Plants that package chips carry each 200 mm wafer on a film frame: a flat steel ring with adhesive tape across it. Their operators need a cassette for twelve of these frames. It is loaded by hand from the front, carried in one gloved hand and set on a machine's flat elevator, where a gripper draws frames out at the front and returns them.

If someone picks the cassette up without closing it, no frame may fall out. For carrying, the frames must also be kept close to their seats. Whatever does this stays on the cassette, and is clear of the frames and the nest while the machine works. Loaded cassettes stand on one another without sliding off. Nothing may touch the wafer, and the top wafer is shielded from drips.

We expect to sell 500 a year. It is a mid-priced professional tool, bought to last for years, so cost matters, but after accuracy and cleanliness. We are a maker of clean-room handling equipment with our own machining, sheet metal and assembly. Outside firms mould, cast, print, extrude, weld, form wire and coat for us.

| Item | Target or limit |
|---|---|
| Frame (given) | 296 mm outside, 276 over the side flats, 250 bore, 1.2 thick; twelve with wafers weigh 2.5 kg |
| Machine nest (given) | Body 288 wide, 276 deep, ±0.5 mm |
| Frame undersides (given) | 18.44 mm above the base, then every 12.68; each ±0.15 at 18 to 28 °C |
| Seated frame centre (given) | 138 ±2 mm behind the front edge |
| Shelf height | 235 mm at most |
| Empty mass | 3.2 kg at most |
| Carrying load | 150 N, no lasting bend |
| Front tilted down in carrying | 30°, all frames held |
| Finger force to open or close | 10 N at most |
| Push on the top shield | 30 N, no dent |
| Washing and storage | Deionised water, isopropanol, 15 to 60 °C, no grease |

# The design

**What the machine fixes and what the hand does**

The elevator steps blindly, so twelve frame heights must hold to 0.15 mm. The rest is handling. A cassette at the mass limit weighs (3.2 + 2.5) × 9.81 = 56 N loaded, so 150 N covers a snatched lift. With the front tilted down 30°, the frames push forward with 25 × sin 30° = 12.5 N.

**Two plates carry the accuracy**

Moulded plastic sides would be light, but unfilled plastic grows about 0.1 mm per metre and kelvin. Over the 158 mm to the highest wafer frame, 8 K moves it 0.13 mm, nearly the whole tolerance. Aluminium moves 0.03 mm. At 500 a year a mould also has few parts to pay for it. I mill the plates from 6061-T6.

The nest gives 288 mm outside. Plates 12 mm thick leave 264 mm between rib tips, and slots 7.5 mm deep give 279 mm between their bottoms. A 276 mm frame has 3 mm of side play. Pushed fully to one side, it still overlaps the other ribs by 4.5 mm. The 250 mm bore then stays 5.5 mm inside the rib tips, so the ribs cannot reach the wafer.

Slots are 4.9 mm high and the ribs between them 7.78 mm. Outer pockets 3 mm deep take about 0.5 kg off the pair and leave 1.5 mm behind the slots.

**Seating a round ring**

A rear wall would stop the frames but not centre them; in 3 mm aluminium it would add over 0.3 kg. Two 10 mm rods of black antistatic acetal, half sunk in the plates 216.5 mm behind the front, do both for under 20 g each. With the rim on both rods, the ring's centre is 216.5 − √(153² − 132²) = 139.1 mm behind the front. A frame left against one rod and one plate, 1.5 mm to the side, stands at 216.5 − √(153² − 130.5²) = 136.6 mm. Rods at 215 mm would take 1.5 mm of play from the gate, but put that second frame at 135.1 mm, outside the limit.

Acetal grows more than aluminium: 140 mm between screws × 87 µm/m·K × 40 K = 0.49 mm. The plates therefore have 4 mm holes around the M3 screws.

**A lock that acts when the cassette is lifted**

A self-closing front would shut on the machine too and block the gripper. Lifting the cassette off a surface is the one act nobody forgets, so I use that. A comb with twelve teeth slides in the left plate. On a table its foot is pushed up and the teeth line up with the ribs. Lifted, it drops 6.34 mm, half a pitch, and each tooth covers its slot with 1.44 mm to spare above and below. This works only because the ribs are thicker than the slots.

The comb weighs about 72 g and needs no spring. A screw head in a window ends its stroke. The ring's edge is about 19 mm behind the teeth, so an unclosed frame slides that far before it is caught. Something else must keep it near its seat.

**A wire instead of a door**

A door across the front would sweep some 260 mm and need a place to park. A 2.5 mm wire bent into a tall C sweeps 31 mm about a pivot in the right plate, and parks in a groove 3 mm deep, below the plate's face.

The ring's rim comes within 33.7 mm of the pivot axis. An arm of 30 mm plus half the wire leaves 2.4 mm. A frame left against the right rod and plate comes within 30.9 mm, so the wire must push it about 0.4 mm aside as it shuts. Shut, the arm points at the ring's centre, so the frames push into the pivots rather than turn the gate. Straight forward a frame can move 3.7 mm; with its side play, about 5.6 mm.

A spring lifts the lower arm into a notch 2.5 mm deep, open or shut. A finger presses the gate down 2.8 mm to free it. At 1.2 N/mm the spring gives 3 N at rest and 6.3 N pressed.

At 30° of tilt the wire takes 12.5 / cos 50° = 19.4 N. Spread over 139 mm of a 184 mm pinned span, that is 555 N·mm; over 1.53 mm³ it makes 360 MPa. Half-hard 304 wire with 750 MPa proof stress holds that.

**Grips that vanish under the next cassette**

A fixed arch with 50 mm of hand room would reach 255 mm and prevent stacking. One folding handle would let the cassette swing sideways about its hinge. Two handles, hinged 60 mm apart, lean together into one grip and form a triangle. Folded outward, their tops lie at 204.5 mm, below the plates' 205 mm. One thrown inward lies as low: it reaches 54 mm from its pivot and drops just short of the far lugs, 60 − 5 = 55 mm away. A 57 mm handle would give 3 mm more hand room, but would lie on those lugs, 213 mm high, and the cassette above could miss the pins and slide off.

They sit in a tray of 6063-T6, screwed between the plates. With 75 N at each hinge line, the tray's bending moment is 75 × 102 = 7650 N·mm; over 304 mm³ that is 25 MPa. The handles, 8 mm thick in 6061-T6, see about 11 MPa. The grips are 21 mm ahead of the cassette's middle, so it hangs with its rear low and the frames lean on the rods.

**Closing the top and tying the base**

The cover is 1.5 mm sheet of 6061-T6. At 1 mm I estimate 220 MPa under a 30 N push; at 1.5 mm that falls to 220 / 1.5² = 98 MPa, against a proof stress of 240. The price is an anodised surface over the top wafer, which can wear. Stainless steel could stay bare, but 1 mm of it weighs 0.57 kg against 0.29 and would bring the cassette to 3.47 kg. The cover's left edge also keeps the comb's tail in its channel. Two T-section bars in 6063-T6 tie the plates below, 1 mm clear of the table.

Stacking pins 4 mm in diameter stand 5 mm out of the top edges and enter 5 mm holes in the cassette above.

**Making five hundred a year**

- Plates: the bottom and top edges are milled while the blank is solid, then the two faces. All slots are cut from one zero, with a cutter narrower than 4.9 mm. Pocket corners are round.
- Tray and bars: sawn from extrusion, since each is mostly one constant section. Milling then leaves lugs, bosses and tenons.
- Handles and comb: milled on a carrier. The comb's teeth are measured from its foot.
- Cover: laser-cut flat and deburred. Rods: sawn from ground stock and cross-drilled.
- Gate: flattened, pierced and bent, with inside bends of one wire diameter. Its pin is turned and its spring coiled.

The aluminium is anodised. The right plate then gets a warning by laser, on its outer face between the front edge and the gate's groove; the model doesn't show it yet. Dowels, set screws and all other screws are bought, in stainless steel.

**Order of assembly**

1. The left plate gets its stacking pin, rod and comb. The comb leans 20° inward to pass its foot through, then swings upright and gets its screw.
2. The handles are pinned into the tray, which is screwed to the left plate, followed by the bars.
3. On the right plate, the spring goes into its bore, the wire's stub is hooked in, and the pin goes through the eye and is laser-welded flush. Its stacking pin and rod follow.
4. The right plate is screwed on. The cover slides in from the rear past the comb's tail and is screwed down through holes in the top edges.

**Check against the brief**

| Target | Verdict |
|---|---|
| Nest | Met: 288 × 276 mm, gate parked |
| Frame undersides | Drawn at the given heights; to be tested with a slot gauge |
| Frame centre | Met: 139.1 mm with the rim on both rods, 136.6 mm with a frame left against one rod and one plate |
| Shelf height | Met with the handles down: 210 mm over the pins |
| Empty mass | To be tested: the parts sum to 3.195 kg, too close to the limit to count as met until a cassette has been weighed |
| Carrying load | Met: 25 MPa in the tray, against a proof stress of at least 170; each 3 mm pivot pin sees about 37.5 × 22.5 / 4 = 211 N·mm, or 80 MPa, which stainless steel carries |
| 30° tilt | To be tested: 360 MPa and about 5 mm of bow in the wire, but the flattened eye and weld are not in that sum. The bow also adds about 5 / cos 50° = 8 mm to a middle frame's 5.6 mm of travel; the buyer must say whether that is close enough to the seat, or the wire must be stiffened |
| Finger force | To be tested: 6.3 N from the spring, but pressing the wire away from its pivot adds friction in the bore, and frames left against the right plate must be pushed aside |
| 30 N on the shield | To be tested: about 98 MPa in the cover, against 240 for its sheet |
| Washing, 15 to 60 °C | To be tested: no grease, and the rods have room to grow, but the gate spring's blind bore holds water until it is blown dry |
| Lifted unclosed | Missed if a frame is left half out; otherwise to be tested: with the frames pushed home the teeth cover all twelve slots, but the comb must drop freely under 0.7 N |
| Stacking | Met with the handles down: folded outward, or with one thrown inward, they lie at 204.5 mm, below the plates' top. Left standing they reach about 250 mm, and must be laid down first |
| Wafer untouched | Met: 5.5 mm at the ribs |
| Drips | Met: the cover has no opening over the top wafer and reaches more than 25 mm past it all round |
| One gloved hand | Missed: the handles are 67 mm wide inside, but an average man's hand is about 85 mm broad. They and the tray must be widened to take four fingers, and the mass this adds saved elsewhere |
| Cost, years of use | Not shown: the parts have to be priced at 500 a year, and the gate, comb and handles run through an endurance test |

Some trade-offs and open points remain:

- With the front straight down, the wire comes close to its proof stress. That is no way to carry the cassette.
- The gate needs 25 mm of free space beside the body while it swings, and must be cut out to be renewed.
- With the gate open, a frame that slides forward can wedge against a tooth until it is pushed home.
- The comb is one piece. A frame left half out under one tooth holds up all twelve, so frames must be pushed home before lifting. A catch must therefore keep both handles down until the gate is shut, which a half-out frame prevents, and the gate shut until both handles are down again; its linkage has to be worked out and its mass saved elsewhere. Two hands on the plates can still lift an open cassette in spite of the catch, so the warning beside the gate forbids it: LIFT ONLY WITH GATE SHUT. A warning doesn't stop a half-out frame from falling, so this miss stays open: the lock must be changed to hold such a frame too, or the buyer asked whether the warning will do. The model that follows still lacks the catch and the wider handles, and can't be released without them.

design.py (build123d, millimetres) builds the pieces and their assembly, and ends with product, the parts list, where each made piece names the folder of its shop programs. Its other words: bodies: what moves as one, the first standing still; joins: how the copies of a body hold; joints: a tree, each at 0 in the pose drawn; after: joints that move first; holds_by: the pair that keeps a setting, or hand, or load; lifted: off the floor for this move; stops: copies that meet at the end of a range; springs: their two ends; order: each copy with the way it comes from, and how far; show: about six seconds of the product at work; carries: the load of its use; yearly: how many are made in a year; spec: the ratings, loads, sizes and flows of such a product; turn: leaves its place by turning.

FILE: design.py
"""Cassette for twelve 8-inch film frames. x runs from the open front to the rear; the right plate is at -y."""
from math import asin, atan, copysign, cos, degrees, hypot, radians, sin, sqrt, tan

from build123d import *


# Body and slots, for film frame 200: 296 outside, 276 over the flats, 1.2 thick
WIDTH, DEPTH, HEIGHT = 288, 276, 205
RIB_SPAN, SLOT_SPAN = 264, 279
SLOTS, PITCH, SLOT_W, FIRST_FLOOR = 12, 12.68, 4.9, 18.44  # the first slot's lower face stands 18.44 over the base
PLATE = (WIDTH - RIB_SPAN) / 2
SLOT_DEPTH = (SLOT_SPAN - RIB_SPAN) / 2
PLATE_Y = RIB_SPAN / 2 + PLATE / 2
SLOT_Z = [FIRST_FLOOR + SLOT_W / 2 + i * PITCH for i in range(SLOTS)]
NOSE, LIP, EDGE = 5, 1, 0.5  # entry taper, lead-in on the slots' lips, edge chamfer
CORNER = 3  # inside corners of the steps, channel and notch

# Outer pockets, each from front to rear
POCKET_DEPTH, POCKET_R, POCKET_LOW, POCKET_HIGH = 3, 10, 16.5, 191
REAR_POCKET, RIGHT_POCKET, LEFT_POCKET, FRONT_POCKET = (226, 266), (65, 201), (56, 201), (10, 29.5)
POCKET_STEP_X, POCKET_STEP_Z = 85, 155

# Screws
THREAD_PITCH = {2.5: 0.45, 3: 0.5, 4: 0.7}
CLEARANCE = {3: 3.4, 4: 4.5}
POINT = tan(radians(31))  # height of a 118 degree drill point over its radius

# Top frame
FRAME_X, FRAME_W, FRAME_H, FRAME_WALL, FRAME_FLOOR = 117, 108, 12, 4, 3
FRAME_Z = HEIGHT - FRAME_H
RIB_IN, RIB_OUT, RIB_LAND = 24, 33, 0.5  # two ribs, cut down to a land between lugs and bosses
LUG, BOSS = 10, 16
FRAME_SCREW_OFF, FRAME_SCREW_Z, FRAME_CBORE, FRAME_CBORE_DEPTH = 29, 199, 8, 5
FRAME_SCREWS = [(FRAME_X + s * FRAME_SCREW_OFF, FRAME_SCREW_Z) for s in (-1, 1)]
FRAME_THREAD = 11

# Handles
PIVOT_Y, PIVOT_D, PIVOT_BORE, BEARING_BORE, PIVOT_CSK = 30, 3, 3.1, 3.3, 3.9
PIVOT_L = 28
HANDLE_L, HANDLE_W, HANDLE_T, HANDLE_LEG, HANDLE_R = 54, 99, 8, 16, 14  # thrown inward, a handle drops just short of the far lugs
PIVOT_Z = FRAME_Z + FRAME_FLOOR + RIB_LAND + HANDLE_T / 2
FINGERS, FINGER_R, FINGER_Y, CREST_R = 4, 5.5, 40.5, 6.5
RACK_HOLE, RACK_X, RACK_Y = 2, 35, 46
SET_SCREW_X, SET_SCREW_D = 37, 2.5
SET_SCREW_L, SET_THREAD = 2.5, 7

# Cover
COVER_Z, COVER_T, COVER_W, COVER_INSET = 182, 1.5, 278.5, 5
COVER_CUT_Y, COVER_R, COVER_CORNER = 100, 8, 1.5
COVER_SCREW_Y, LEFT_COVER_X, RIGHT_COVER_X, ACCESS_D, ACCESS_CSK = 136, (24, 258), (65, 258), 6, 6.6
COVER_SCREWS = [(x, COVER_SCREW_Y) for x in LEFT_COVER_X] + [(x, -COVER_SCREW_Y) for x in RIGHT_COVER_X]
COVER_SCREW_D, COVER_THREAD = 4, 6.1

# Bottom bars: a flange that enters the plates' bottom groove, on a chamfered web
BAR_X, BAR_W, BAR_LOW, BAR_SEAT, BAR_TOP, WEB_W, WEB_CHAMFER = (123, 255), 22, 1, 5.5, 9, 12, 2
BAR_GROOVE_W, BAR_GROOVE_DEPTH = 4, 1
BAR_GROOVE_Z = (BAR_SEAT + BAR_TOP) / 2
BAR_SCREW_Y, BAR_THREAD, BAR_HEAD_D, BAR_CSK, BAR_PLAY = 136, 8.5, 6.72, 6.8, 0.2  # tenons, screwed from below
MORTISE_W, FLANGE_L = WEB_W + 2 * BAR_PLAY, RIB_SPAN + 2 * (BAR_GROOVE_DEPTH - BAR_PLAY)

# Stop rods
ROD_X, ROD_D, ROD_LOW, ROD_HIGH, ROD_SCREW_Z = 216.5, 10, 13, 181, (27, 167)
ROD_SCREWS = [(ROD_X, z) for z in ROD_SCREW_Z]
ROD_CBORE, ROD_CBORE_DEPTH = 6.5, 3
ROD_HOLE = 4  # wide, so that the acetal can grow when warm

# Stacking pins
STACK_X, STACK_D, STACK_PROUD, STACK_CHAMFER = 138, 4, 5, 0.4
STACK_L, STACK_DRILL, STACK_BORE, STACK_CSK = 12, 3.8, 3.97, 4.5  # a dowel, pressed to the end of a reamed hole
STACK_SEAT = STACK_L - STACK_PROUD - STACK_CHAMFER + (STACK_D - STACK_DRILL) / 2
STACK_DRILL_DEPTH = STACK_SEAT + 0.5
SOCKET_D, SOCKET_DEPTH, SOCKET_CSK = 5, 6, 7  # holes for the pins of the cassette below

# Drop lock; the channel's depth counts from the plate's inner face, the notch's and throat's from its outer face
COMB_X, CHANNEL_W, CHANNEL_LOW, NOTCH_W, NOTCH_HIGH = 42.5, 22, 15.5, 24, 19.5
CHANNEL_DEPTH, COMB_PLAY, FOOT_PLAY = 10.5, 0.15, 0.5
THROAT_LOW, THROAT_DEPTH, COMB_TILT = 12, 6.5, 20  # the notch is deeper where the tilted comb's foot goes through
COMB_W, TOOTH_R = 21.7, 1.5
COMB_H, FOOT_H = FRAME_Z - FOOT_PLAY, NOTCH_HIGH - FOOT_PLAY  # the comb's tail runs behind the cover's edge, which keeps it in
COMB_T = CHANNEL_DEPTH - 2 * COMB_PLAY
COMB_BACK = CHANNEL_DEPTH - SLOT_DEPTH - 2 * COMB_PLAY
FOOT_PAD = PLATE - CHANNEL_DEPTH  # the foot fills its notch out to the plate's face
FOOT_RAMP = 2.5  # lifts the hanging foot over an edge
NOTCH_DEPTH = PLATE - SLOT_DEPTH - COMB_PLAY + FOOT_PLAY
TOOTH_H = PITCH - SLOT_W
TOOTH_Z = [z + PITCH / 2 for z in SLOT_Z]
STROKE, OVERTRAVEL = PITCH / 2, 0.3
GUIDE_Z, WINDOW_W, GUIDE_HEAD_D, GUIDE_HEAD_H = TOOTH_Z[-1], 6, 5.5, 3
GUIDE_SINK = GUIDE_HEAD_H - FOOT_PAD - COMB_PLAY  # the stop screw's head ends flush with the plate
WINDOW_Z, WINDOW_RUN = GUIDE_Z + (OVERTRAVEL - STROKE) / 2, STROKE + OVERTRAVEL + GUIDE_HEAD_D - WINDOW_W

# Wire gate: a spring lifts its lower arm into a notch, open or shut; pressed down, it swings free
STEP_X, STEP_LOW = 55, 3
GATE_X, GATE_ARM, GATE_TOP, WIRE, WIRE_BEND = 21, 30, 188, 2.5, 3.75
GATE_GROOVE_X, GATE_GROOVE_W, GATE_GROOVE_DEPTH, GATE_RELIEF = 50, 8, 3, 2.5
GATE_OPEN, GATE_SHUT, GATE_END = 8.6, -50, -14.6  # the arm's angle outward: in its groove, aimed at the frames' centre, on the ribs
EYE_END, EYE_L, EYE_T, EYE_W, EYE_TAPER = 3, 6, 0.4 * WIRE, 1.96 * WIRE, 1.2 * WIRE
GATE_PIN_D, GATE_PIN_TOP = 3, GATE_TOP + EYE_T / 2
LOCK_W, LOCK_DEPTH, GATE_PUSH = 3, 2.5, 2.8  # the notches under the step and the stroke that frees the arm
GATE_LOW = STEP_LOW + LOCK_DEPTH - WIRE / 2
STUB_TOP, STUB_BORE, STUB_BORE_DEPTH, BEND_ROOM, BEND_ROOM_DEPTH = 14, 2.8, 12, 8, 4.5  # the lower end is bent up into its hole
GATE_TILT = 3  # lean at which the stub is hooked in
EYE_HOLE, GATE_BORE, GATE_BORE_DEPTH, TAIL_D, TAIL_CHAMFER = 3.1, 3.2, 16.5, 1.8, 0.2  # the pin's tail guides the spring and ends the stroke
SPRING_D, SPRING_WIRE, SPRING_COILS, SPRING_FREE, SPRING_L = 2.9, 0.4, 12, 13, 10.5
SPRING_Z = COVER_Z - GATE_BORE_DEPTH
GATE_PIN_L, TAIL_L = GATE_PIN_TOP - SPRING_Z - SPRING_L, SPRING_L - GATE_PUSH

UP = (Align.CENTER, Align.CENTER, Align.MIN)
DOWN = (Align.CENTER, Align.CENTER, Align.MAX)


def drilled(d, depth):
    """A blind hole with its drill point, down from the origin."""
    with BuildPart() as hole:
        with BuildSketch(Plane.XZ):
            Polygon((0, 0), (0, -depth - POINT * d / 2), (d / 2, -depth), (d / 2, 0), align=None)
        revolve(axis=Axis.Z)
    return hole.part


def core_depth(size, thread):
    return thread + 3 * THREAD_PITCH[size]


def tapped(size, thread):
    """A blind tapped hole, down from the origin."""
    with BuildPart() as hole:
        add(drilled(size - THREAD_PITCH[size], core_depth(size, thread)))
        Cylinder(size / 2, thread, align=DOWN)
    return hole.part


def pocket(front, rear):
    with BuildSketch() as sketch:
        with Locations((front, POCKET_LOW)):
            RectangleRounded(rear - front, POCKET_HIGH - POCKET_LOW, POCKET_R, align=Align.MIN)
    return sketch.face()


def right_pockets():
    return [pocket(*RIGHT_POCKET), pocket(*REAR_POCKET)]


def left_pockets():
    (front, rear), (near, far) = LEFT_POCKET, FRONT_POCKET
    with BuildSketch() as sketch:
        Polygon((front, POCKET_LOW), (rear, POCKET_LOW), (rear, POCKET_HIGH), (POCKET_STEP_X, POCKET_HIGH),
                (POCKET_STEP_X, POCKET_STEP_Z), (front, POCKET_STEP_Z), align=None)
        fillet(sketch.vertices(), POCKET_R)
        with Locations(((near + far) / 2, (POCKET_LOW + POCKET_STEP_Z) / 2)):
            SlotOverall(POCKET_STEP_Z - POCKET_LOW, far - near, rotation=90)
    return [*sketch.faces(), pocket(*REAR_POCKET)]


def left_outline():
    with BuildSketch() as sketch:
        Rectangle(DEPTH, HEIGHT, align=Align.MIN)
    return sketch.face()


def right_outline():
    """Stepped back at both front corners, for the gate's arms."""
    with BuildSketch() as sketch:
        add(left_outline())
        with Locations((0, STEP_LOW - HEIGHT / 2), (0, COVER_Z + HEIGHT / 2)):
            RectangleRounded(2 * STEP_X, HEIGHT, CORNER, mode=Mode.SUBTRACT)
    return sketch.face()


def comb_channel():
    with BuildSketch() as sketch:
        with Locations((COMB_X, (CHANNEL_LOW + FRAME_Z) / 2)):
            RectangleRounded(CHANNEL_W, FRAME_Z - CHANNEL_LOW, CORNER)
    return sketch.face()


def foot_notch(low=-2 * CORNER):
    with BuildSketch() as sketch:
        with Locations((COMB_X, (low + NOTCH_HIGH) / 2)):
            RectangleRounded(NOTCH_W, NOTCH_HIGH - low, CORNER)
    return sketch.face()


def guide_window():
    with BuildSketch() as sketch:
        with Locations((COMB_X, WINDOW_Z)):
            SlotCenterToCenter(WINDOW_RUN, WINDOW_W, rotation=90)
    return sketch.face()


def mortise(x):
    with BuildSketch() as sketch:
        with Locations((x, 0)):
            SlotCenterToCenter(2 * BAR_SCREW_Y - RIB_SPAN, MORTISE_W, rotation=90)
    return sketch.face()


def flared(width, depth, lip):
    """Section of a groove with chamfered lips: u is the depth, v runs across."""
    half = [(0, width / 2 + lip), (lip, width / 2), (depth, width / 2)]
    return half + [(u, -v) for u, v in reversed(half)]


def side_plate(outline, recesses, cover_x):
    """What both plates share. x runs to the rear, y up, z from the inner face outward."""
    outside = Plane.XY.offset(PLATE)
    front = Plane((0, 0, 0), x_dir=(0, 0, 1), z_dir=(-1, 0, 0))
    top, bottom = Plane.ZX.offset(HEIGHT), Plane.XZ
    with BuildPart() as plate:
        extrude(outline, PLATE, dir=(0, 0, 1))
        # Pockets and screw seats
        for shape, depth in recesses:
            extrude(outside * shape, depth, dir=(0, 0, -1), mode=Mode.SUBTRACT)
        with Locations(outside):
            with Locations(*FRAME_SCREWS):
                CounterBoreHole(CLEARANCE[4] / 2, FRAME_CBORE / 2, FRAME_CBORE_DEPTH)
            with Locations(*ROD_SCREWS):
                CounterBoreHole(ROD_HOLE / 2, ROD_CBORE / 2, ROD_CBORE_DEPTH)
        chamfer(plate.faces().sort_by(Axis.Z)[-1].edges(), EDGE)
        # Entry taper
        with BuildSketch(bottom):
            Polygon((0, 0), (NOSE, 0), (0, NOSE), align=None)
        extrude(amount=-HEIGHT, mode=Mode.SUBTRACT)
        # Frame slots, cover groove and bar groove
        with BuildSketch(front):
            with Locations(*[(0, z) for z in SLOT_Z]):
                Polygon(*flared(SLOT_W, SLOT_DEPTH, LIP), align=None)
            with Locations((0, COVER_Z)):
                Rectangle(SLOT_DEPTH, FRAME_Z - COVER_Z, align=Align.MIN)
            with Locations((BAR_GROOVE_DEPTH / 2, BAR_GROOVE_Z)):
                Rectangle(BAR_GROOVE_DEPTH, BAR_GROOVE_W)
        extrude(amount=-DEPTH, mode=Mode.SUBTRACT)
        # Stop rod seat
        with BuildSketch(bottom), Locations((ROD_X, 0)):
            Circle(ROD_D / 2)
        extrude(amount=-COVER_Z, mode=Mode.SUBTRACT)
        # Bottom edge: mortises for the bars and a stacking socket
        bar_screws = [(x, BAR_SCREW_Y - RIB_SPAN / 2) for x in BAR_X]
        with BuildSketch(bottom):
            add([mortise(x) for x in BAR_X])
        extrude(amount=-BAR_SEAT, mode=Mode.SUBTRACT)
        with Locations(bottom.offset(-BAR_SEAT)), Locations(*bar_screws):
            add(tapped(3, BAR_THREAD), mode=Mode.SUBTRACT)
        with Locations(bottom), Locations((STACK_X, PLATE / 2)):
            add(drilled(SOCKET_D, SOCKET_DEPTH), mode=Mode.SUBTRACT)
            CounterSinkHole(SOCKET_D / 2, SOCKET_CSK / 2, SOCKET_DEPTH, counter_sink_angle=90)
        # Top edge: stacking pin, and the cover's screws under their access holes
        with Locations(top), Locations((PLATE / 2, STACK_X)):
            add(drilled(STACK_DRILL, STACK_DRILL_DEPTH), mode=Mode.SUBTRACT)
            CounterSinkHole(STACK_BORE / 2, STACK_CSK / 2, STACK_SEAT, counter_sink_angle=90)
        with Locations(top), Locations(*[(COVER_SCREW_Y - RIB_SPAN / 2, x) for x in cover_x]):
            CounterSinkHole(ACCESS_D / 2, ACCESS_CSK / 2, FRAME_H, counter_sink_angle=90)
            with Locations((0, 0, COVER_Z - HEIGHT)):
                add(tapped(COVER_SCREW_D, COVER_THREAD), mode=Mode.SUBTRACT)
    return plate.part


def make_left_plate():
    recesses = [(shape, POCKET_DEPTH) for shape in left_pockets()]
    recesses += [(foot_notch(), NOTCH_DEPTH), (guide_window(), PLATE - SLOT_DEPTH)]
    with BuildPart() as plate:
        add(side_plate(left_outline(), recesses, LEFT_COVER_X))
        extrude(comb_channel(), CHANNEL_DEPTH, dir=(0, 0, 1), mode=Mode.SUBTRACT)
        extrude(Plane.XY.offset(PLATE) * foot_notch(THROAT_LOW), THROAT_DEPTH, dir=(0, 0, -1), mode=Mode.SUBTRACT)
        mirror(about=Plane.XY, mode=Mode.REPLACE)
    return plate.part


def lock_notch():
    """A round-bottomed groove along x, down from the origin."""
    with BuildPart() as notch:
        with BuildSketch(Plane.YZ):
            SlotOverall(2 * LOCK_DEPTH, LOCK_W, rotation=90)
        extrude(amount=GATE_ARM)
    return notch.part


def make_right_plate():
    with BuildPart() as plate:
        add(side_plate(right_outline(), [(shape, POCKET_DEPTH) for shape in right_pockets()], RIGHT_COVER_X))
        # Groove for the open gate; its front lip is cut back at both ends
        with BuildSketch(Plane.XZ):
            Polygon(*[(GATE_GROOVE_X + v, PLATE - u) for u, v in flared(GATE_GROOVE_W, GATE_GROOVE_DEPTH, EDGE)], align=None)
        extrude(amount=-HEIGHT, mode=Mode.SUBTRACT)
        with BuildSketch(Plane.XY.offset(PLATE)), Locations(*[(GATE_GROOVE_X - GATE_GROOVE_W / 2, z) for z in (STEP_LOW, COVER_Z)]):
            RegularPolygon(GATE_RELIEF, 4)
        extrude(amount=-GATE_GROOVE_DEPTH, mode=Mode.SUBTRACT)
        # Gate pivots and locking notches
        with Locations(Plane.ZX.offset(COVER_Z)), Locations((PLATE / 2, GATE_X)):
            Hole(GATE_BORE / 2, GATE_BORE_DEPTH)
        with Locations(Plane.XZ.offset(-STEP_LOW)), Locations((GATE_X, PLATE / 2)):
            add(drilled(STUB_BORE, STUB_BORE_DEPTH), mode=Mode.SUBTRACT)
            Hole(BEND_ROOM / 2, BEND_ROOM_DEPTH)
            with Locations(*[Rotation(0, 0, angle) for angle in (GATE_OPEN, GATE_SHUT)]):
                add(lock_notch(), mode=Mode.SUBTRACT)
    return plate.part


def frame_section():
    """Extruded tray: a floor, two walls and two ribs."""
    with BuildSketch() as sketch:
        Rectangle(FRAME_W, FRAME_FLOOR, align=(Align.CENTER, Align.MIN))
        with Locations((0, FRAME_H / 2)):
            with GridLocations(FRAME_W - FRAME_WALL, 0, 2, 1):
                Rectangle(FRAME_WALL, FRAME_H)
            with GridLocations(RIB_IN + RIB_OUT, 0, 2, 1):
                Rectangle(RIB_OUT - RIB_IN, FRAME_H)
        fillet(sketch.vertices(), 0.4)
    return sketch.face()


def rib_gaps():
    """From and to, along the top frame, where its ribs are cut down."""
    near, far, end = PIVOT_Y - LUG / 2, PIVOT_Y + LUG / 2, RIB_SPAN / 2 - BOSS
    return [(-end, -far), (-near, near), (far, end)]


def make_top_frame():
    with BuildPart() as frame:
        extrude(Plane.XZ * frame_section(), RIB_SPAN / 2, both=True)
        for start, end in rib_gaps():
            with Locations((0, (start + end) / 2, FRAME_FLOOR + RIB_LAND)):
                Box(2 * RIB_OUT, end - start, FRAME_H, align=UP, mode=Mode.SUBTRACT)
        for side in (-1, 1):
            with Locations(*[Plane((side * FRAME_W / 2, y, PIVOT_Z - FRAME_Z), z_dir=(side, 0, 0)) for y in (-PIVOT_Y, PIVOT_Y)]):
                CounterSinkHole(BEARING_BORE / 2, PIVOT_CSK / 2, FRAME_W / 2 - RIB_IN + 1, counter_sink_angle=90)
            with Locations(*[Plane((x - FRAME_X, side * RIB_SPAN / 2, z - FRAME_Z), z_dir=(0, side, 0)) for x, z in FRAME_SCREWS]):
                add(tapped(4, FRAME_THREAD), mode=Mode.SUBTRACT)
    return frame.part


def handle_outline():
    """A U with finger scallops; the pivot lies on the x axis."""
    gap, heel = HANDLE_W - 2 * HANDLE_LEG, -HANDLE_T / 2
    step = (gap - 2 * FINGER_R) / (FINGERS - 1)
    crest_y = FINGER_Y + sqrt((FINGER_R + CREST_R) ** 2 - (step / 2) ** 2)
    blend = FINGER_R / (FINGER_R + CREST_R) * (crest_y - FINGER_Y)
    with BuildSketch() as opening:
        with Locations((0, heel)):
            Rectangle(gap, FINGER_Y - heel, align=(Align.CENTER, Align.MIN))
        with Locations((0, FINGER_Y)):
            Rectangle(gap - 2 * FINGER_R, blend, align=(Align.CENTER, Align.MIN))
            with GridLocations(step, 0, FINGERS, 1):
                Circle(FINGER_R)
        with Locations((0, crest_y)), GridLocations(step, 0, FINGERS - 1, 1):
            Circle(CREST_R, mode=Mode.SUBTRACT)
    with BuildSketch() as sketch:
        with Locations((0, heel)):
            Rectangle(HANDLE_W, HANDLE_L - heel, align=(Align.CENTER, Align.MIN))
        fillet(sketch.vertices().group_by(Axis.Y)[-1], HANDLE_R)
        add(opening.sketch, mode=Mode.SUBTRACT)
    return sketch.face()


def make_handle():
    with BuildPart() as handle:
        extrude(handle_outline(), HANDLE_T / 2, both=True)
        # Round heels
        with BuildSketch(Plane.YZ):
            Rectangle(HANDLE_T, HANDLE_T, align=(Align.MAX, Align.CENTER))
            Circle(HANDLE_T / 2, mode=Mode.SUBTRACT)
        extrude(amount=HANDLE_W, both=True, mode=Mode.SUBTRACT)
        Cylinder(PIVOT_BORE / 2, HANDLE_W, rotation=(0, 90, 0), mode=Mode.SUBTRACT)
        with Locations(Plane.XZ.offset(HANDLE_T / 2)), GridLocations(2 * SET_SCREW_X, 0, 2, 1):
            add(tapped(SET_SCREW_D, SET_THREAD), mode=Mode.SUBTRACT)
        with Locations((-RACK_X, RACK_Y), (RACK_X, RACK_Y)):
            Hole(RACK_HOLE / 2)
    return handle.part


def bar_section():
    half = [(WEB_W / 2 - WEB_CHAMFER, BAR_LOW), (WEB_W / 2, BAR_LOW + WEB_CHAMFER), (WEB_W / 2, BAR_SEAT),
            (BAR_W / 2, BAR_SEAT), (BAR_W / 2, BAR_TOP)]
    with BuildSketch() as sketch:
        Polygon(*half, *[(-x, z) for x, z in reversed(half)], align=None)
        fillet(sketch.vertices().group_by(Axis.Y)[-1], 1)
        fillet(sketch.vertices().group_by(Axis.Y)[2], 0.4)
    return sketch.face()


def make_bottom_bar():
    with BuildPart() as bar:
        extrude(Plane.XZ * bar_section(), BAR_SCREW_Y + WEB_W / 2, both=True)
        # Round tenons beyond the flange
        with BuildPart(mode=Mode.INTERSECT):
            Box(BAR_W, FLANGE_L, BAR_TOP, align=UP)
            with BuildSketch():
                SlotCenterToCenter(2 * BAR_SCREW_Y, WEB_W, rotation=90)
            extrude(amount=BAR_SEAT)
        with Locations(*[Location((0, y, BAR_LOW), (180, 0, 0)) for y in (-BAR_SCREW_Y, BAR_SCREW_Y)]):
            CounterSinkHole(CLEARANCE[3] / 2, BAR_CSK / 2, counter_sink_angle=90)
    return bar.part


def cover_outline():
    """The right front corner is cut away for the gate's swing."""
    front, rear, side = COVER_INSET, DEPTH - COVER_INSET, COVER_W / 2
    with BuildSketch() as sketch:
        Polygon((front, side), (front, -COVER_CUT_Y), (STEP_X, -COVER_CUT_Y), (STEP_X, -side), (rear, -side), (rear, side), align=None)
        fillet(sketch.vertices().filter_by(lambda v: abs(v.Y) > COVER_CUT_Y + 1), COVER_CORNER)
        fillet(sketch.vertices().filter_by(lambda v: abs(v.Y) < COVER_CUT_Y + 1), COVER_R)
        # The screws' slots are open to the edges
        with Locations(*[(x, copysign(side, y)) for x, y in COVER_SCREWS]):
            SlotCenterToCenter(COVER_W - 2 * COVER_SCREW_Y, CLEARANCE[COVER_SCREW_D], rotation=90, mode=Mode.SUBTRACT)
    return sketch.face()


def make_cover():
    with BuildPart() as cover:
        extrude(cover_outline(), COVER_T, dir=(0, 0, 1))
    return cover.part


def make_stop_rod():
    with BuildPart() as rod:
        Cylinder(ROD_D / 2, ROD_HIGH - ROD_LOW, align=UP)
        with Locations(*[Plane((0, 0, z - ROD_LOW), z_dir=(0, 1, 0)) for z in ROD_SCREW_Z]):
            Hole(3 / 2)
    return rod.part


def comb_outline(length):
    with BuildSketch() as sketch:
        RectangleRounded(length, COMB_W, CORNER, align=(Align.MIN, Align.CENTER))
    return sketch.face()


def comb_tooth(height):
    with BuildSketch() as sketch:
        with Locations((height, 0)):
            RectangleRounded(TOOTH_H, COMB_W, TOOTH_R)
    return sketch.face()


def make_lock_comb():
    """x runs up from the foot, z from the back to the tips of the teeth."""
    with BuildPart() as comb:
        extrude(comb_outline(COMB_H), COMB_BACK, dir=(0, 0, 1))
        extrude(comb_outline(FOOT_H), FOOT_PAD, dir=(0, 0, -1))
        extrude([comb_tooth(z) for z in TOOTH_Z], COMB_T, dir=(0, 0, 1))
        rims = comb.edges().group_by(Axis.Z)
        chamfer(rims[0] + rims[-1], EDGE)
        with BuildSketch(Plane.XZ), Locations((0, COMB_BACK)):
            RegularPolygon(FOOT_RAMP, 4)
        extrude(amount=COMB_W, both=True, mode=Mode.SUBTRACT)
        with Locations(Location((GUIDE_Z, 0, 0), (180, 0, 0))):
            CounterBoreHole(3 / 2, WINDOW_W / 2, GUIDE_SINK)
    return comb.part


def hex_socket(across, depth):
    with BuildPart() as socket:
        with BuildSketch():
            RegularPolygon(across / 2, 6, major_radius=False)
        extrude(amount=-depth)
    return socket.part


def make_gate_wire():
    """A tall C that turns about the z axis: a flattened eye above, a bent stub below."""
    neck = Plane.YZ.offset(EYE_L - EYE_END)
    start = neck.offset(EYE_TAPER)
    with BuildPart() as wire:
        with BuildLine(Plane.XZ) as path:
            FilletPolyline((start.origin.X, GATE_TOP), (GATE_ARM, GATE_TOP), (GATE_ARM, GATE_LOW), (0, GATE_LOW), (0, STUB_TOP), radius=WIRE_BEND)
        with BuildSketch(start) as round_end, Locations((0, GATE_TOP)):
            Circle(WIRE / 2)
        sweep(path=path.line)
        with BuildSketch(neck) as flat, Locations((0, GATE_TOP)):
            Rectangle(EYE_W, EYE_T)
        extrude(amount=-EYE_L)
        loft([flat.sketch.face(), round_end.sketch.face()])
        with Locations((0, 0, GATE_TOP)):
            Cylinder(EYE_HOLE / 2, WIRE, mode=Mode.SUBTRACT)
    return wire.part


def make_gate_pin():
    """Its top, at z = 0, is welded flush in the eye."""
    with BuildPart() as pin:
        Cylinder(GATE_PIN_D / 2, GATE_PIN_L, align=DOWN)
        Cylinder(TAIL_D / 2, GATE_PIN_L + TAIL_L, align=DOWN)
        chamfer(pin.edges().sort_by(Axis.Z)[0], TAIL_CHAMFER)
    return pin.part


def make_gate_spring():
    with BuildPart() as spring:
        Cylinder(SPRING_D / 2, SPRING_L, align=UP)
        Hole(SPRING_D / 2 - SPRING_WIRE)
    return spring.part


def cap_screw(size, length, head, key):
    """ISO 4762"""
    with BuildPart() as screw:
        Cylinder(head / 2, size, align=UP)
        chamfer(screw.edges().sort_by(Axis.Z)[-1], size / 10)
        Cylinder(size / 2, length, align=DOWN)
        with Locations((0, 0, size)):
            add(hex_socket(key, 0.55 * size), mode=Mode.SUBTRACT)
    return screw.part


def make_frame_screw():
    return cap_screw(4, 16, 7, 3)


def make_cover_screw():
    """Small head"""
    return cap_screw(COVER_SCREW_D, 6, 5.5, 2.5)


def make_guide_screw():
    return cap_screw(3, 8, GUIDE_HEAD_D, 2.5)


def make_rod_screw():
    """ISO 7045 M3x12"""
    with BuildPart() as screw:
        Cylinder(2.8, 2.4, align=UP)
        fillet(screw.edges().sort_by(Axis.Z)[-1], 1.2)
        Cylinder(1.5, 12, align=DOWN)
        with Locations((0, 0, 2.4)), PolarLocations(0, 2, angular_range=180):
            Box(3, 0.7, 1.4, align=DOWN, mode=Mode.SUBTRACT)
    return screw.part


def make_bar_screw():
    """ISO 10642 M3x12"""
    with BuildPart() as screw:
        Cone(1.5, BAR_HEAD_D / 2, BAR_HEAD_D / 2 - 1.5, align=DOWN)
        Cylinder(1.5, 12, align=DOWN)
        add(hex_socket(2, 1.3), mode=Mode.SUBTRACT)
    return screw.part


def make_set_screw():
    """ISO 4026 M2.5"""
    with BuildPart() as screw:
        Cylinder(SET_SCREW_D / 2, SET_SCREW_L, align=DOWN)
        chamfer(screw.edges().sort_by(Axis.Z)[0], 0.3)
        add(hex_socket(1.3, 1), mode=Mode.SUBTRACT)
    return screw.part


def dowel(d, length, edge):
    with BuildPart() as pin:
        Cylinder(d / 2, length, align=UP)
        chamfer(pin.edges().filter_by(GeomType.CIRCLE), edge)
    return pin.part


def make_pivot_pin():
    """ISO 2338"""
    return dowel(PIVOT_D, PIVOT_L, 0.3)


def make_stacking_pin():
    """ISO 2338"""
    return dowel(STACK_D, STACK_L, STACK_CHAMFER)


if __name__ == "__main__":
    handle, bar, rod = make_handle(), make_bottom_bar(), make_stop_rod()
    frame_screw, cover_screw, rod_screw, bar_screw = make_frame_screw(), make_cover_screw(), make_rod_screw(), make_bar_screw()
    set_screw, pivot_pin, stacking_pin = make_set_screw(), make_pivot_pin(), make_stacking_pin()
    sides = (1, -1)  # left, right
    hinges = [Location((FRAME_X, PIVOT_Y, PIVOT_Z)), Location((FRAME_X, -PIVOT_Y, PIVOT_Z))]
    gate = Location((GATE_X, -PLATE_Y, 0), (0, 0, -GATE_OPEN))
    comb_y = RIB_SPAN / 2 + CHANNEL_DEPTH - COMB_PLAY
    pivot_x = (FRAME_W / 2 + RIB_IN - PIVOT_L) / 2
    assembly = Compound(children=[
        Location((0, RIB_SPAN / 2, 0), (90, 0, 0)) * make_left_plate(),  # Left plate-1
        Location((0, -RIB_SPAN / 2, 0), (90, 0, 0)) * make_right_plate(),  # Right plate-1
        Location((FRAME_X, 0, FRAME_Z)) * make_top_frame(),  # Top frame-1
        Location((0, 0, COVER_Z)) * make_cover(),  # Cover-1
        *[Location((x, 0, 0)) * bar for x in BAR_X],  # Bottom bar
        *[Location((ROD_X, s * RIB_SPAN / 2, ROD_LOW)) * rod for s in sides],  # Stop rod
        *[hinge * handle for hinge in hinges],  # Handle
        *[hinge * Location((s * pivot_x, 0, 0), (0, s * 90, 0)) * pivot_pin for hinge in hinges for s in (-1, 1)],  # Pivot pin
        *[hinge * Location((s * SET_SCREW_X, -PIVOT_D / 2 - SET_SCREW_L, 0), (90, 0, 0)) * set_screw for hinge in hinges for s in (-1, 1)],  # Set screw
        Location((COMB_X, comb_y, 0), (90, 0, 90)) * make_lock_comb(),  # Lock comb-1
        Location((COMB_X, comb_y - GUIDE_SINK, GUIDE_Z), (-90, 0, 0)) * make_guide_screw(),  # Guide screw-1
        gate * make_gate_wire(),  # Gate wire-1
        gate * Location((0, 0, GATE_PIN_TOP)) * make_gate_pin(),  # Gate pin-1
        Location((GATE_X, -PLATE_Y, SPRING_Z)) * make_gate_spring(),  # Gate spring-1
        *[Location((STACK_X, s * PLATE_Y, HEIGHT + STACK_PROUD - STACK_L)) * stacking_pin for s in sides],  # Stacking pin
        *[Location((x, s * (WIDTH / 2 - FRAME_CBORE_DEPTH), z), (-s * 90, 0, 0)) * frame_screw for s in sides for x, z in FRAME_SCREWS],  # Frame screw
        *[Location((x, s * (WIDTH / 2 - ROD_CBORE_DEPTH), z), (-s * 90, 0, 0)) * rod_screw for s in sides for x, z in ROD_SCREWS],  # Rod screw
        *[Location((x, s * BAR_SCREW_Y, BAR_LOW + (BAR_CSK - BAR_HEAD_D) / 2), (180, 0, 0)) * bar_screw for s in sides for x in BAR_X],  # Bar screw
        *[Location((x, y, COVER_Z + COVER_T)) * cover_screw for x, y in COVER_SCREWS],  # Cover screw
    ])


def put(piece, numbers, way, travel):
    return {"put": [f"{piece}-{n}" for n in numbers], "from": way, "travel": travel}


LEFT, RIGHT, FRONT, REAR, ABOVE, BELOW = [0, 1, 0], [0, -1, 0], [-1, 0, 0], [1, 0, 0], [0, 0, 1], [0, 0, -1]
HANDLE_SWING, GATE_SWING, GATE_LOCKED = 180, 360 - GATE_OPEN + GATE_END, 360 - GATE_OPEN + GATE_SHUT
TILT_SIN, TILT_COS = sin(radians(COMB_TILT)), cos(radians(COMB_TILT))
PLATE_ALLOY, PROFILE_ALLOY = "aluminium 6061-T6", "aluminium 6063-T6"
GREY, SILVER, STAINLESS = "#b3b0a2 anodised aluminium", "anodised aluminium", "stainless steel"

product = {
    "name": "8-inch 12-slot wafer frame cassette",
    "yearly": 500,
    "pieces": {
        "Left plate": {"folder": "left_plate", "material": PLATE_ALLOY, "finish": GREY},
        "Right plate": {"folder": "right_plate", "material": PLATE_ALLOY, "finish": GREY},
        "Top frame": {"folder": "top_frame", "material": PROFILE_ALLOY, "finish": SILVER},
        "Bottom bar": {"folder": "bottom_bar", "material": PROFILE_ALLOY, "finish": GREY},
        "Handle": {"folder": "handle", "material": PLATE_ALLOY, "finish": SILVER},
        "Lock comb": {"folder": "lock_comb", "material": PLATE_ALLOY, "finish": GREY,
                      "threads": [{"male": False, "d": 3, "pitch": 0.5, "from": [GUIDE_Z, 0, GUIDE_SINK], "to": [GUIDE_Z, 0, COMB_T]}]},
        "Cover": {"folder": "cover", "material": PLATE_ALLOY, "finish": SILVER},  # sheet
        "Stop rod": {"folder": "stop_rod", "material": "acetal (POM)", "finish": "black plastic"},  # ground rod of an antistatic grade
        "Gate wire": {"folder": "gate_wire", "material": "stainless steel 304", "finish": STAINLESS},  # half-hard wire
        "Gate pin": {"folder": "gate_pin", "material": "stainless steel 304", "finish": STAINLESS},
        "Gate spring": {"folder": "gate_spring", "material": "stainless steel 304", "finish": STAINLESS},
        "Stacking pin": {"bought": f"ISO2338 {STACK_D}x{STACK_L}", "finish": STAINLESS},
        "Pivot pin": {"bought": f"ISO2338 {PIVOT_D}x{PIVOT_L}", "finish": STAINLESS},
        "Set screw": {"bought": f"ISO4026 M{SET_SCREW_D}x{SET_SCREW_L}", "finish": STAINLESS},
        "Frame screw": {"bought": "ISO4762 M4x16", "finish": STAINLESS},
        "Guide screw": {"bought": "ISO4762 M3x8", "finish": STAINLESS},
        "Cover screw": {"bought": "small-head socket cap screw M4x6, head 5.5", "material": "stainless steel 304", "finish": STAINLESS,
                        "threads": [{"male": True, "d": COVER_SCREW_D, "pitch": THREAD_PITCH[COVER_SCREW_D], "from": [0, 0, 0], "to": [0, 0, -6]}]},
        "Rod screw": {"bought": "ISO7045 M3x12", "finish": STAINLESS},
        "Bar screw": {"bought": "ISO10642 M3x12", "finish": STAINLESS},
    },
    "bodies": {
        "rack": ["Left plate-1", "Right plate-1", "Top frame-1"],
        "left handle": ["Handle-1", "Pivot pin-1", "Pivot pin-2", "Set screw-1", "Set screw-2"],
        "right handle": ["Handle-2", "Pivot pin-3", "Pivot pin-4", "Set screw-3", "Set screw-4"],
        "comb": ["Lock comb-1", "Guide screw-1"],
        "gate": ["Gate wire-1", "Gate pin-1"],
    },
    # The gate pin is held down flush and laser-welded from above; every screw in metal also has threadlocker
    "joins": [["Stacking pin-1", "Left plate-1", "press"], ["Stacking pin-2", "Right plate-1", "press"],
              ["Gate pin-1", "Gate wire-1", "weld"]],
    "joints": [
        {"name": "right handle", "type": "hinge", "on": "rack", "moves": "right handle", "at": [FRAME_X, -PIVOT_Y, PIVOT_Z],
         "axis": REAR, "range": [0, HANDLE_SWING], "holds_by": "hand"},
        {"name": "left handle", "type": "hinge", "on": "rack", "moves": "left handle", "at": [FRAME_X, PIVOT_Y, PIVOT_Z],
         "axis": REAR, "range": [0, HANDLE_SWING], "holds_by": "hand", "after": {"right handle": HANDLE_SWING}},
        # The table holds the comb up at 0; off the table it falls by its own weight
        {"name": "drop lock", "type": "slide", "on": "rack", "moves": "comb", "at": [COMB_X, PLATE_Y, GUIDE_Z],
         "axis": ABOVE, "range": [-STROKE, OVERTRAVEL], "lifted": True},
        {"name": "gate", "type": "turn-slide", "on": "rack", "moves": "gate", "at": [GATE_X, -PLATE_Y, COVER_Z],
         "axis": BELOW, "range": {"slide": [0, GATE_PUSH], "turn": [0, GATE_SWING]}, "after": {"gate.slide": GATE_PUSH},
         "holds_by": ["Gate wire-1", "Right plate-1"]},
    ],
    "stops": [
        *[{"joint": joint, "at": at, "between": [copy, "Top frame-1"]}
          for joint, copy in (("left handle", "Handle-1"), ("right handle", "Handle-2")) for at in (0, HANDLE_SWING)],
        *[{"joint": "drop lock", "at": at, "between": ["Guide screw-1", "Left plate-1"]} for at in (-STROKE, OVERTRAVEL)],
        {"joint": "gate.slide", "at": 0, "between": ["Gate wire-1", "Right plate-1"]},
        {"joint": "gate.slide", "at": GATE_PUSH, "between": ["Gate pin-1", "Right plate-1"]},
        *[{"joint": "gate.turn", "at": at, "between": ["Gate wire-1", "Right plate-1"]} for at in (0, GATE_SWING)],
    ],
    "springs": [{"copy": "Gate spring-1", "from": ["rack", [GATE_X, -PLATE_Y, SPRING_Z]], "to": ["gate", [GATE_X, -PLATE_Y, SPRING_Z + SPRING_L]]}],
    "order": [
        {"put": ["Left plate-1"]},
        put("Stacking pin", [1], ABOVE, 15),
        put("Stop rod", [1], RIGHT, 15),
        put("Rod screw", [1, 2], LEFT, 20),
        # The comb leans inward while its foot goes through the throat, and is then swung into the channel
        {"put": ["Lock comb-1"], "turn": {"at": [COMB_X, WIDTH / 2, FOOT_H], "axis": REAR, "angle": COMB_TILT},
         "path": [[0, -1.8 * TILT_COS, -1.8 * TILT_SIN], [0, -40 * TILT_SIN, 40 * TILT_COS]]},
        put("Guide screw", [1], LEFT, 15),
        {"group": "top", "steps": [
            {"put": ["Top frame-1"]},
            put("Handle", [1], ABOVE, 20),
            put("Pivot pin", [1], FRONT, 35),
            put("Pivot pin", [2], REAR, 35),
            put("Set screw", [1, 2], RIGHT, 5),
            put("Handle", [2], ABOVE, 20),
            put("Pivot pin", [3], FRONT, 35),
            put("Pivot pin", [4], REAR, 35),
            put("Set screw", [3, 4], RIGHT, 5)]},
        {"put": ["@top"], "from": RIGHT, "travel": 20},
        put("Frame screw", [1, 2], LEFT, 25),
        put("Bottom bar", [1, 2], RIGHT, 20),
        put("Bar screw", [1, 2], BELOW, 20),
        {"group": "right side", "steps": [
            {"put": ["Right plate-1"]},
            put("Gate spring", [1], ABOVE, 20),
            # The wire leans outward while its stub is hooked in; the pin then goes through the eye
            {"put": ["Gate wire-1"], "turn": {"at": [GATE_X, 40 - PLATE_Y, STUB_TOP - GATE_PUSH], "axis": REAR, "angle": GATE_TILT},
             "path": [[0, 0, STEP_LOW - STUB_TOP], [0, -20, 0]]},
            put("Gate pin", [1], ABOVE, 25),
            put("Stacking pin", [2], ABOVE, 15),
            put("Stop rod", [2], LEFT, 15),
            put("Rod screw", [3, 4], RIGHT, 20)]},
        {"put": ["@right side"], "from": RIGHT, "travel": 30},
        put("Frame screw", [3, 4], RIGHT, 25),
        put("Bar screw", [3, 4], BELOW, 20),
        put("Cover", [1], REAR, DEPTH),
        put("Cover screw", [1, 2, 3, 4], ABOVE, 35),
    ],
    "show": [
        {"move": {"gate.slide": GATE_PUSH}, "seconds": 0.3},
        {"move": {"gate.turn": GATE_LOCKED}, "seconds": 1.2},
        {"move": {"gate.slide": 0}, "seconds": 0.3},
        {"move": {"right handle": 62}, "seconds": 0.6},
        {"move": {"left handle": 118}, "seconds": 0.6},
        {"move": {"drop lock": -STROKE}, "seconds": 0.6},
        {"move": {"drop lock": 0}, "seconds": 0.6},
        {"move": {"left handle": 0, "right handle": HANDLE_SWING}, "seconds": 0.7},
        {"move": {"gate.slide": GATE_PUSH}, "seconds": 0.3},
        {"move": {"gate.turn": 0}, "seconds": 1},
        {"move": {"gate.slide": 0}, "seconds": 0.3},
    ],
    "carries": [{"on": ["Left plate-1", "Right plate-1"], "newtons": 25}],
    "spec": {
        "size": [DEPTH, WIDTH, HEIGHT + STACK_PROUD], "grams": 3195, "wafer": 200, "range_c": [15, 60],
        "mates": [["Left plate-1", "frame slots 200", [DEPTH / 2, 0, FIRST_FLOOR + i * PITCH], ABOVE] for i in (0, SLOTS // 2, SLOTS - 1)],
        "loads": [{"on": "Handle-1", "newtons": 75, "way": ABOVE}, {"on": "Handle-2", "newtons": 75, "way": ABOVE}],
    },
}
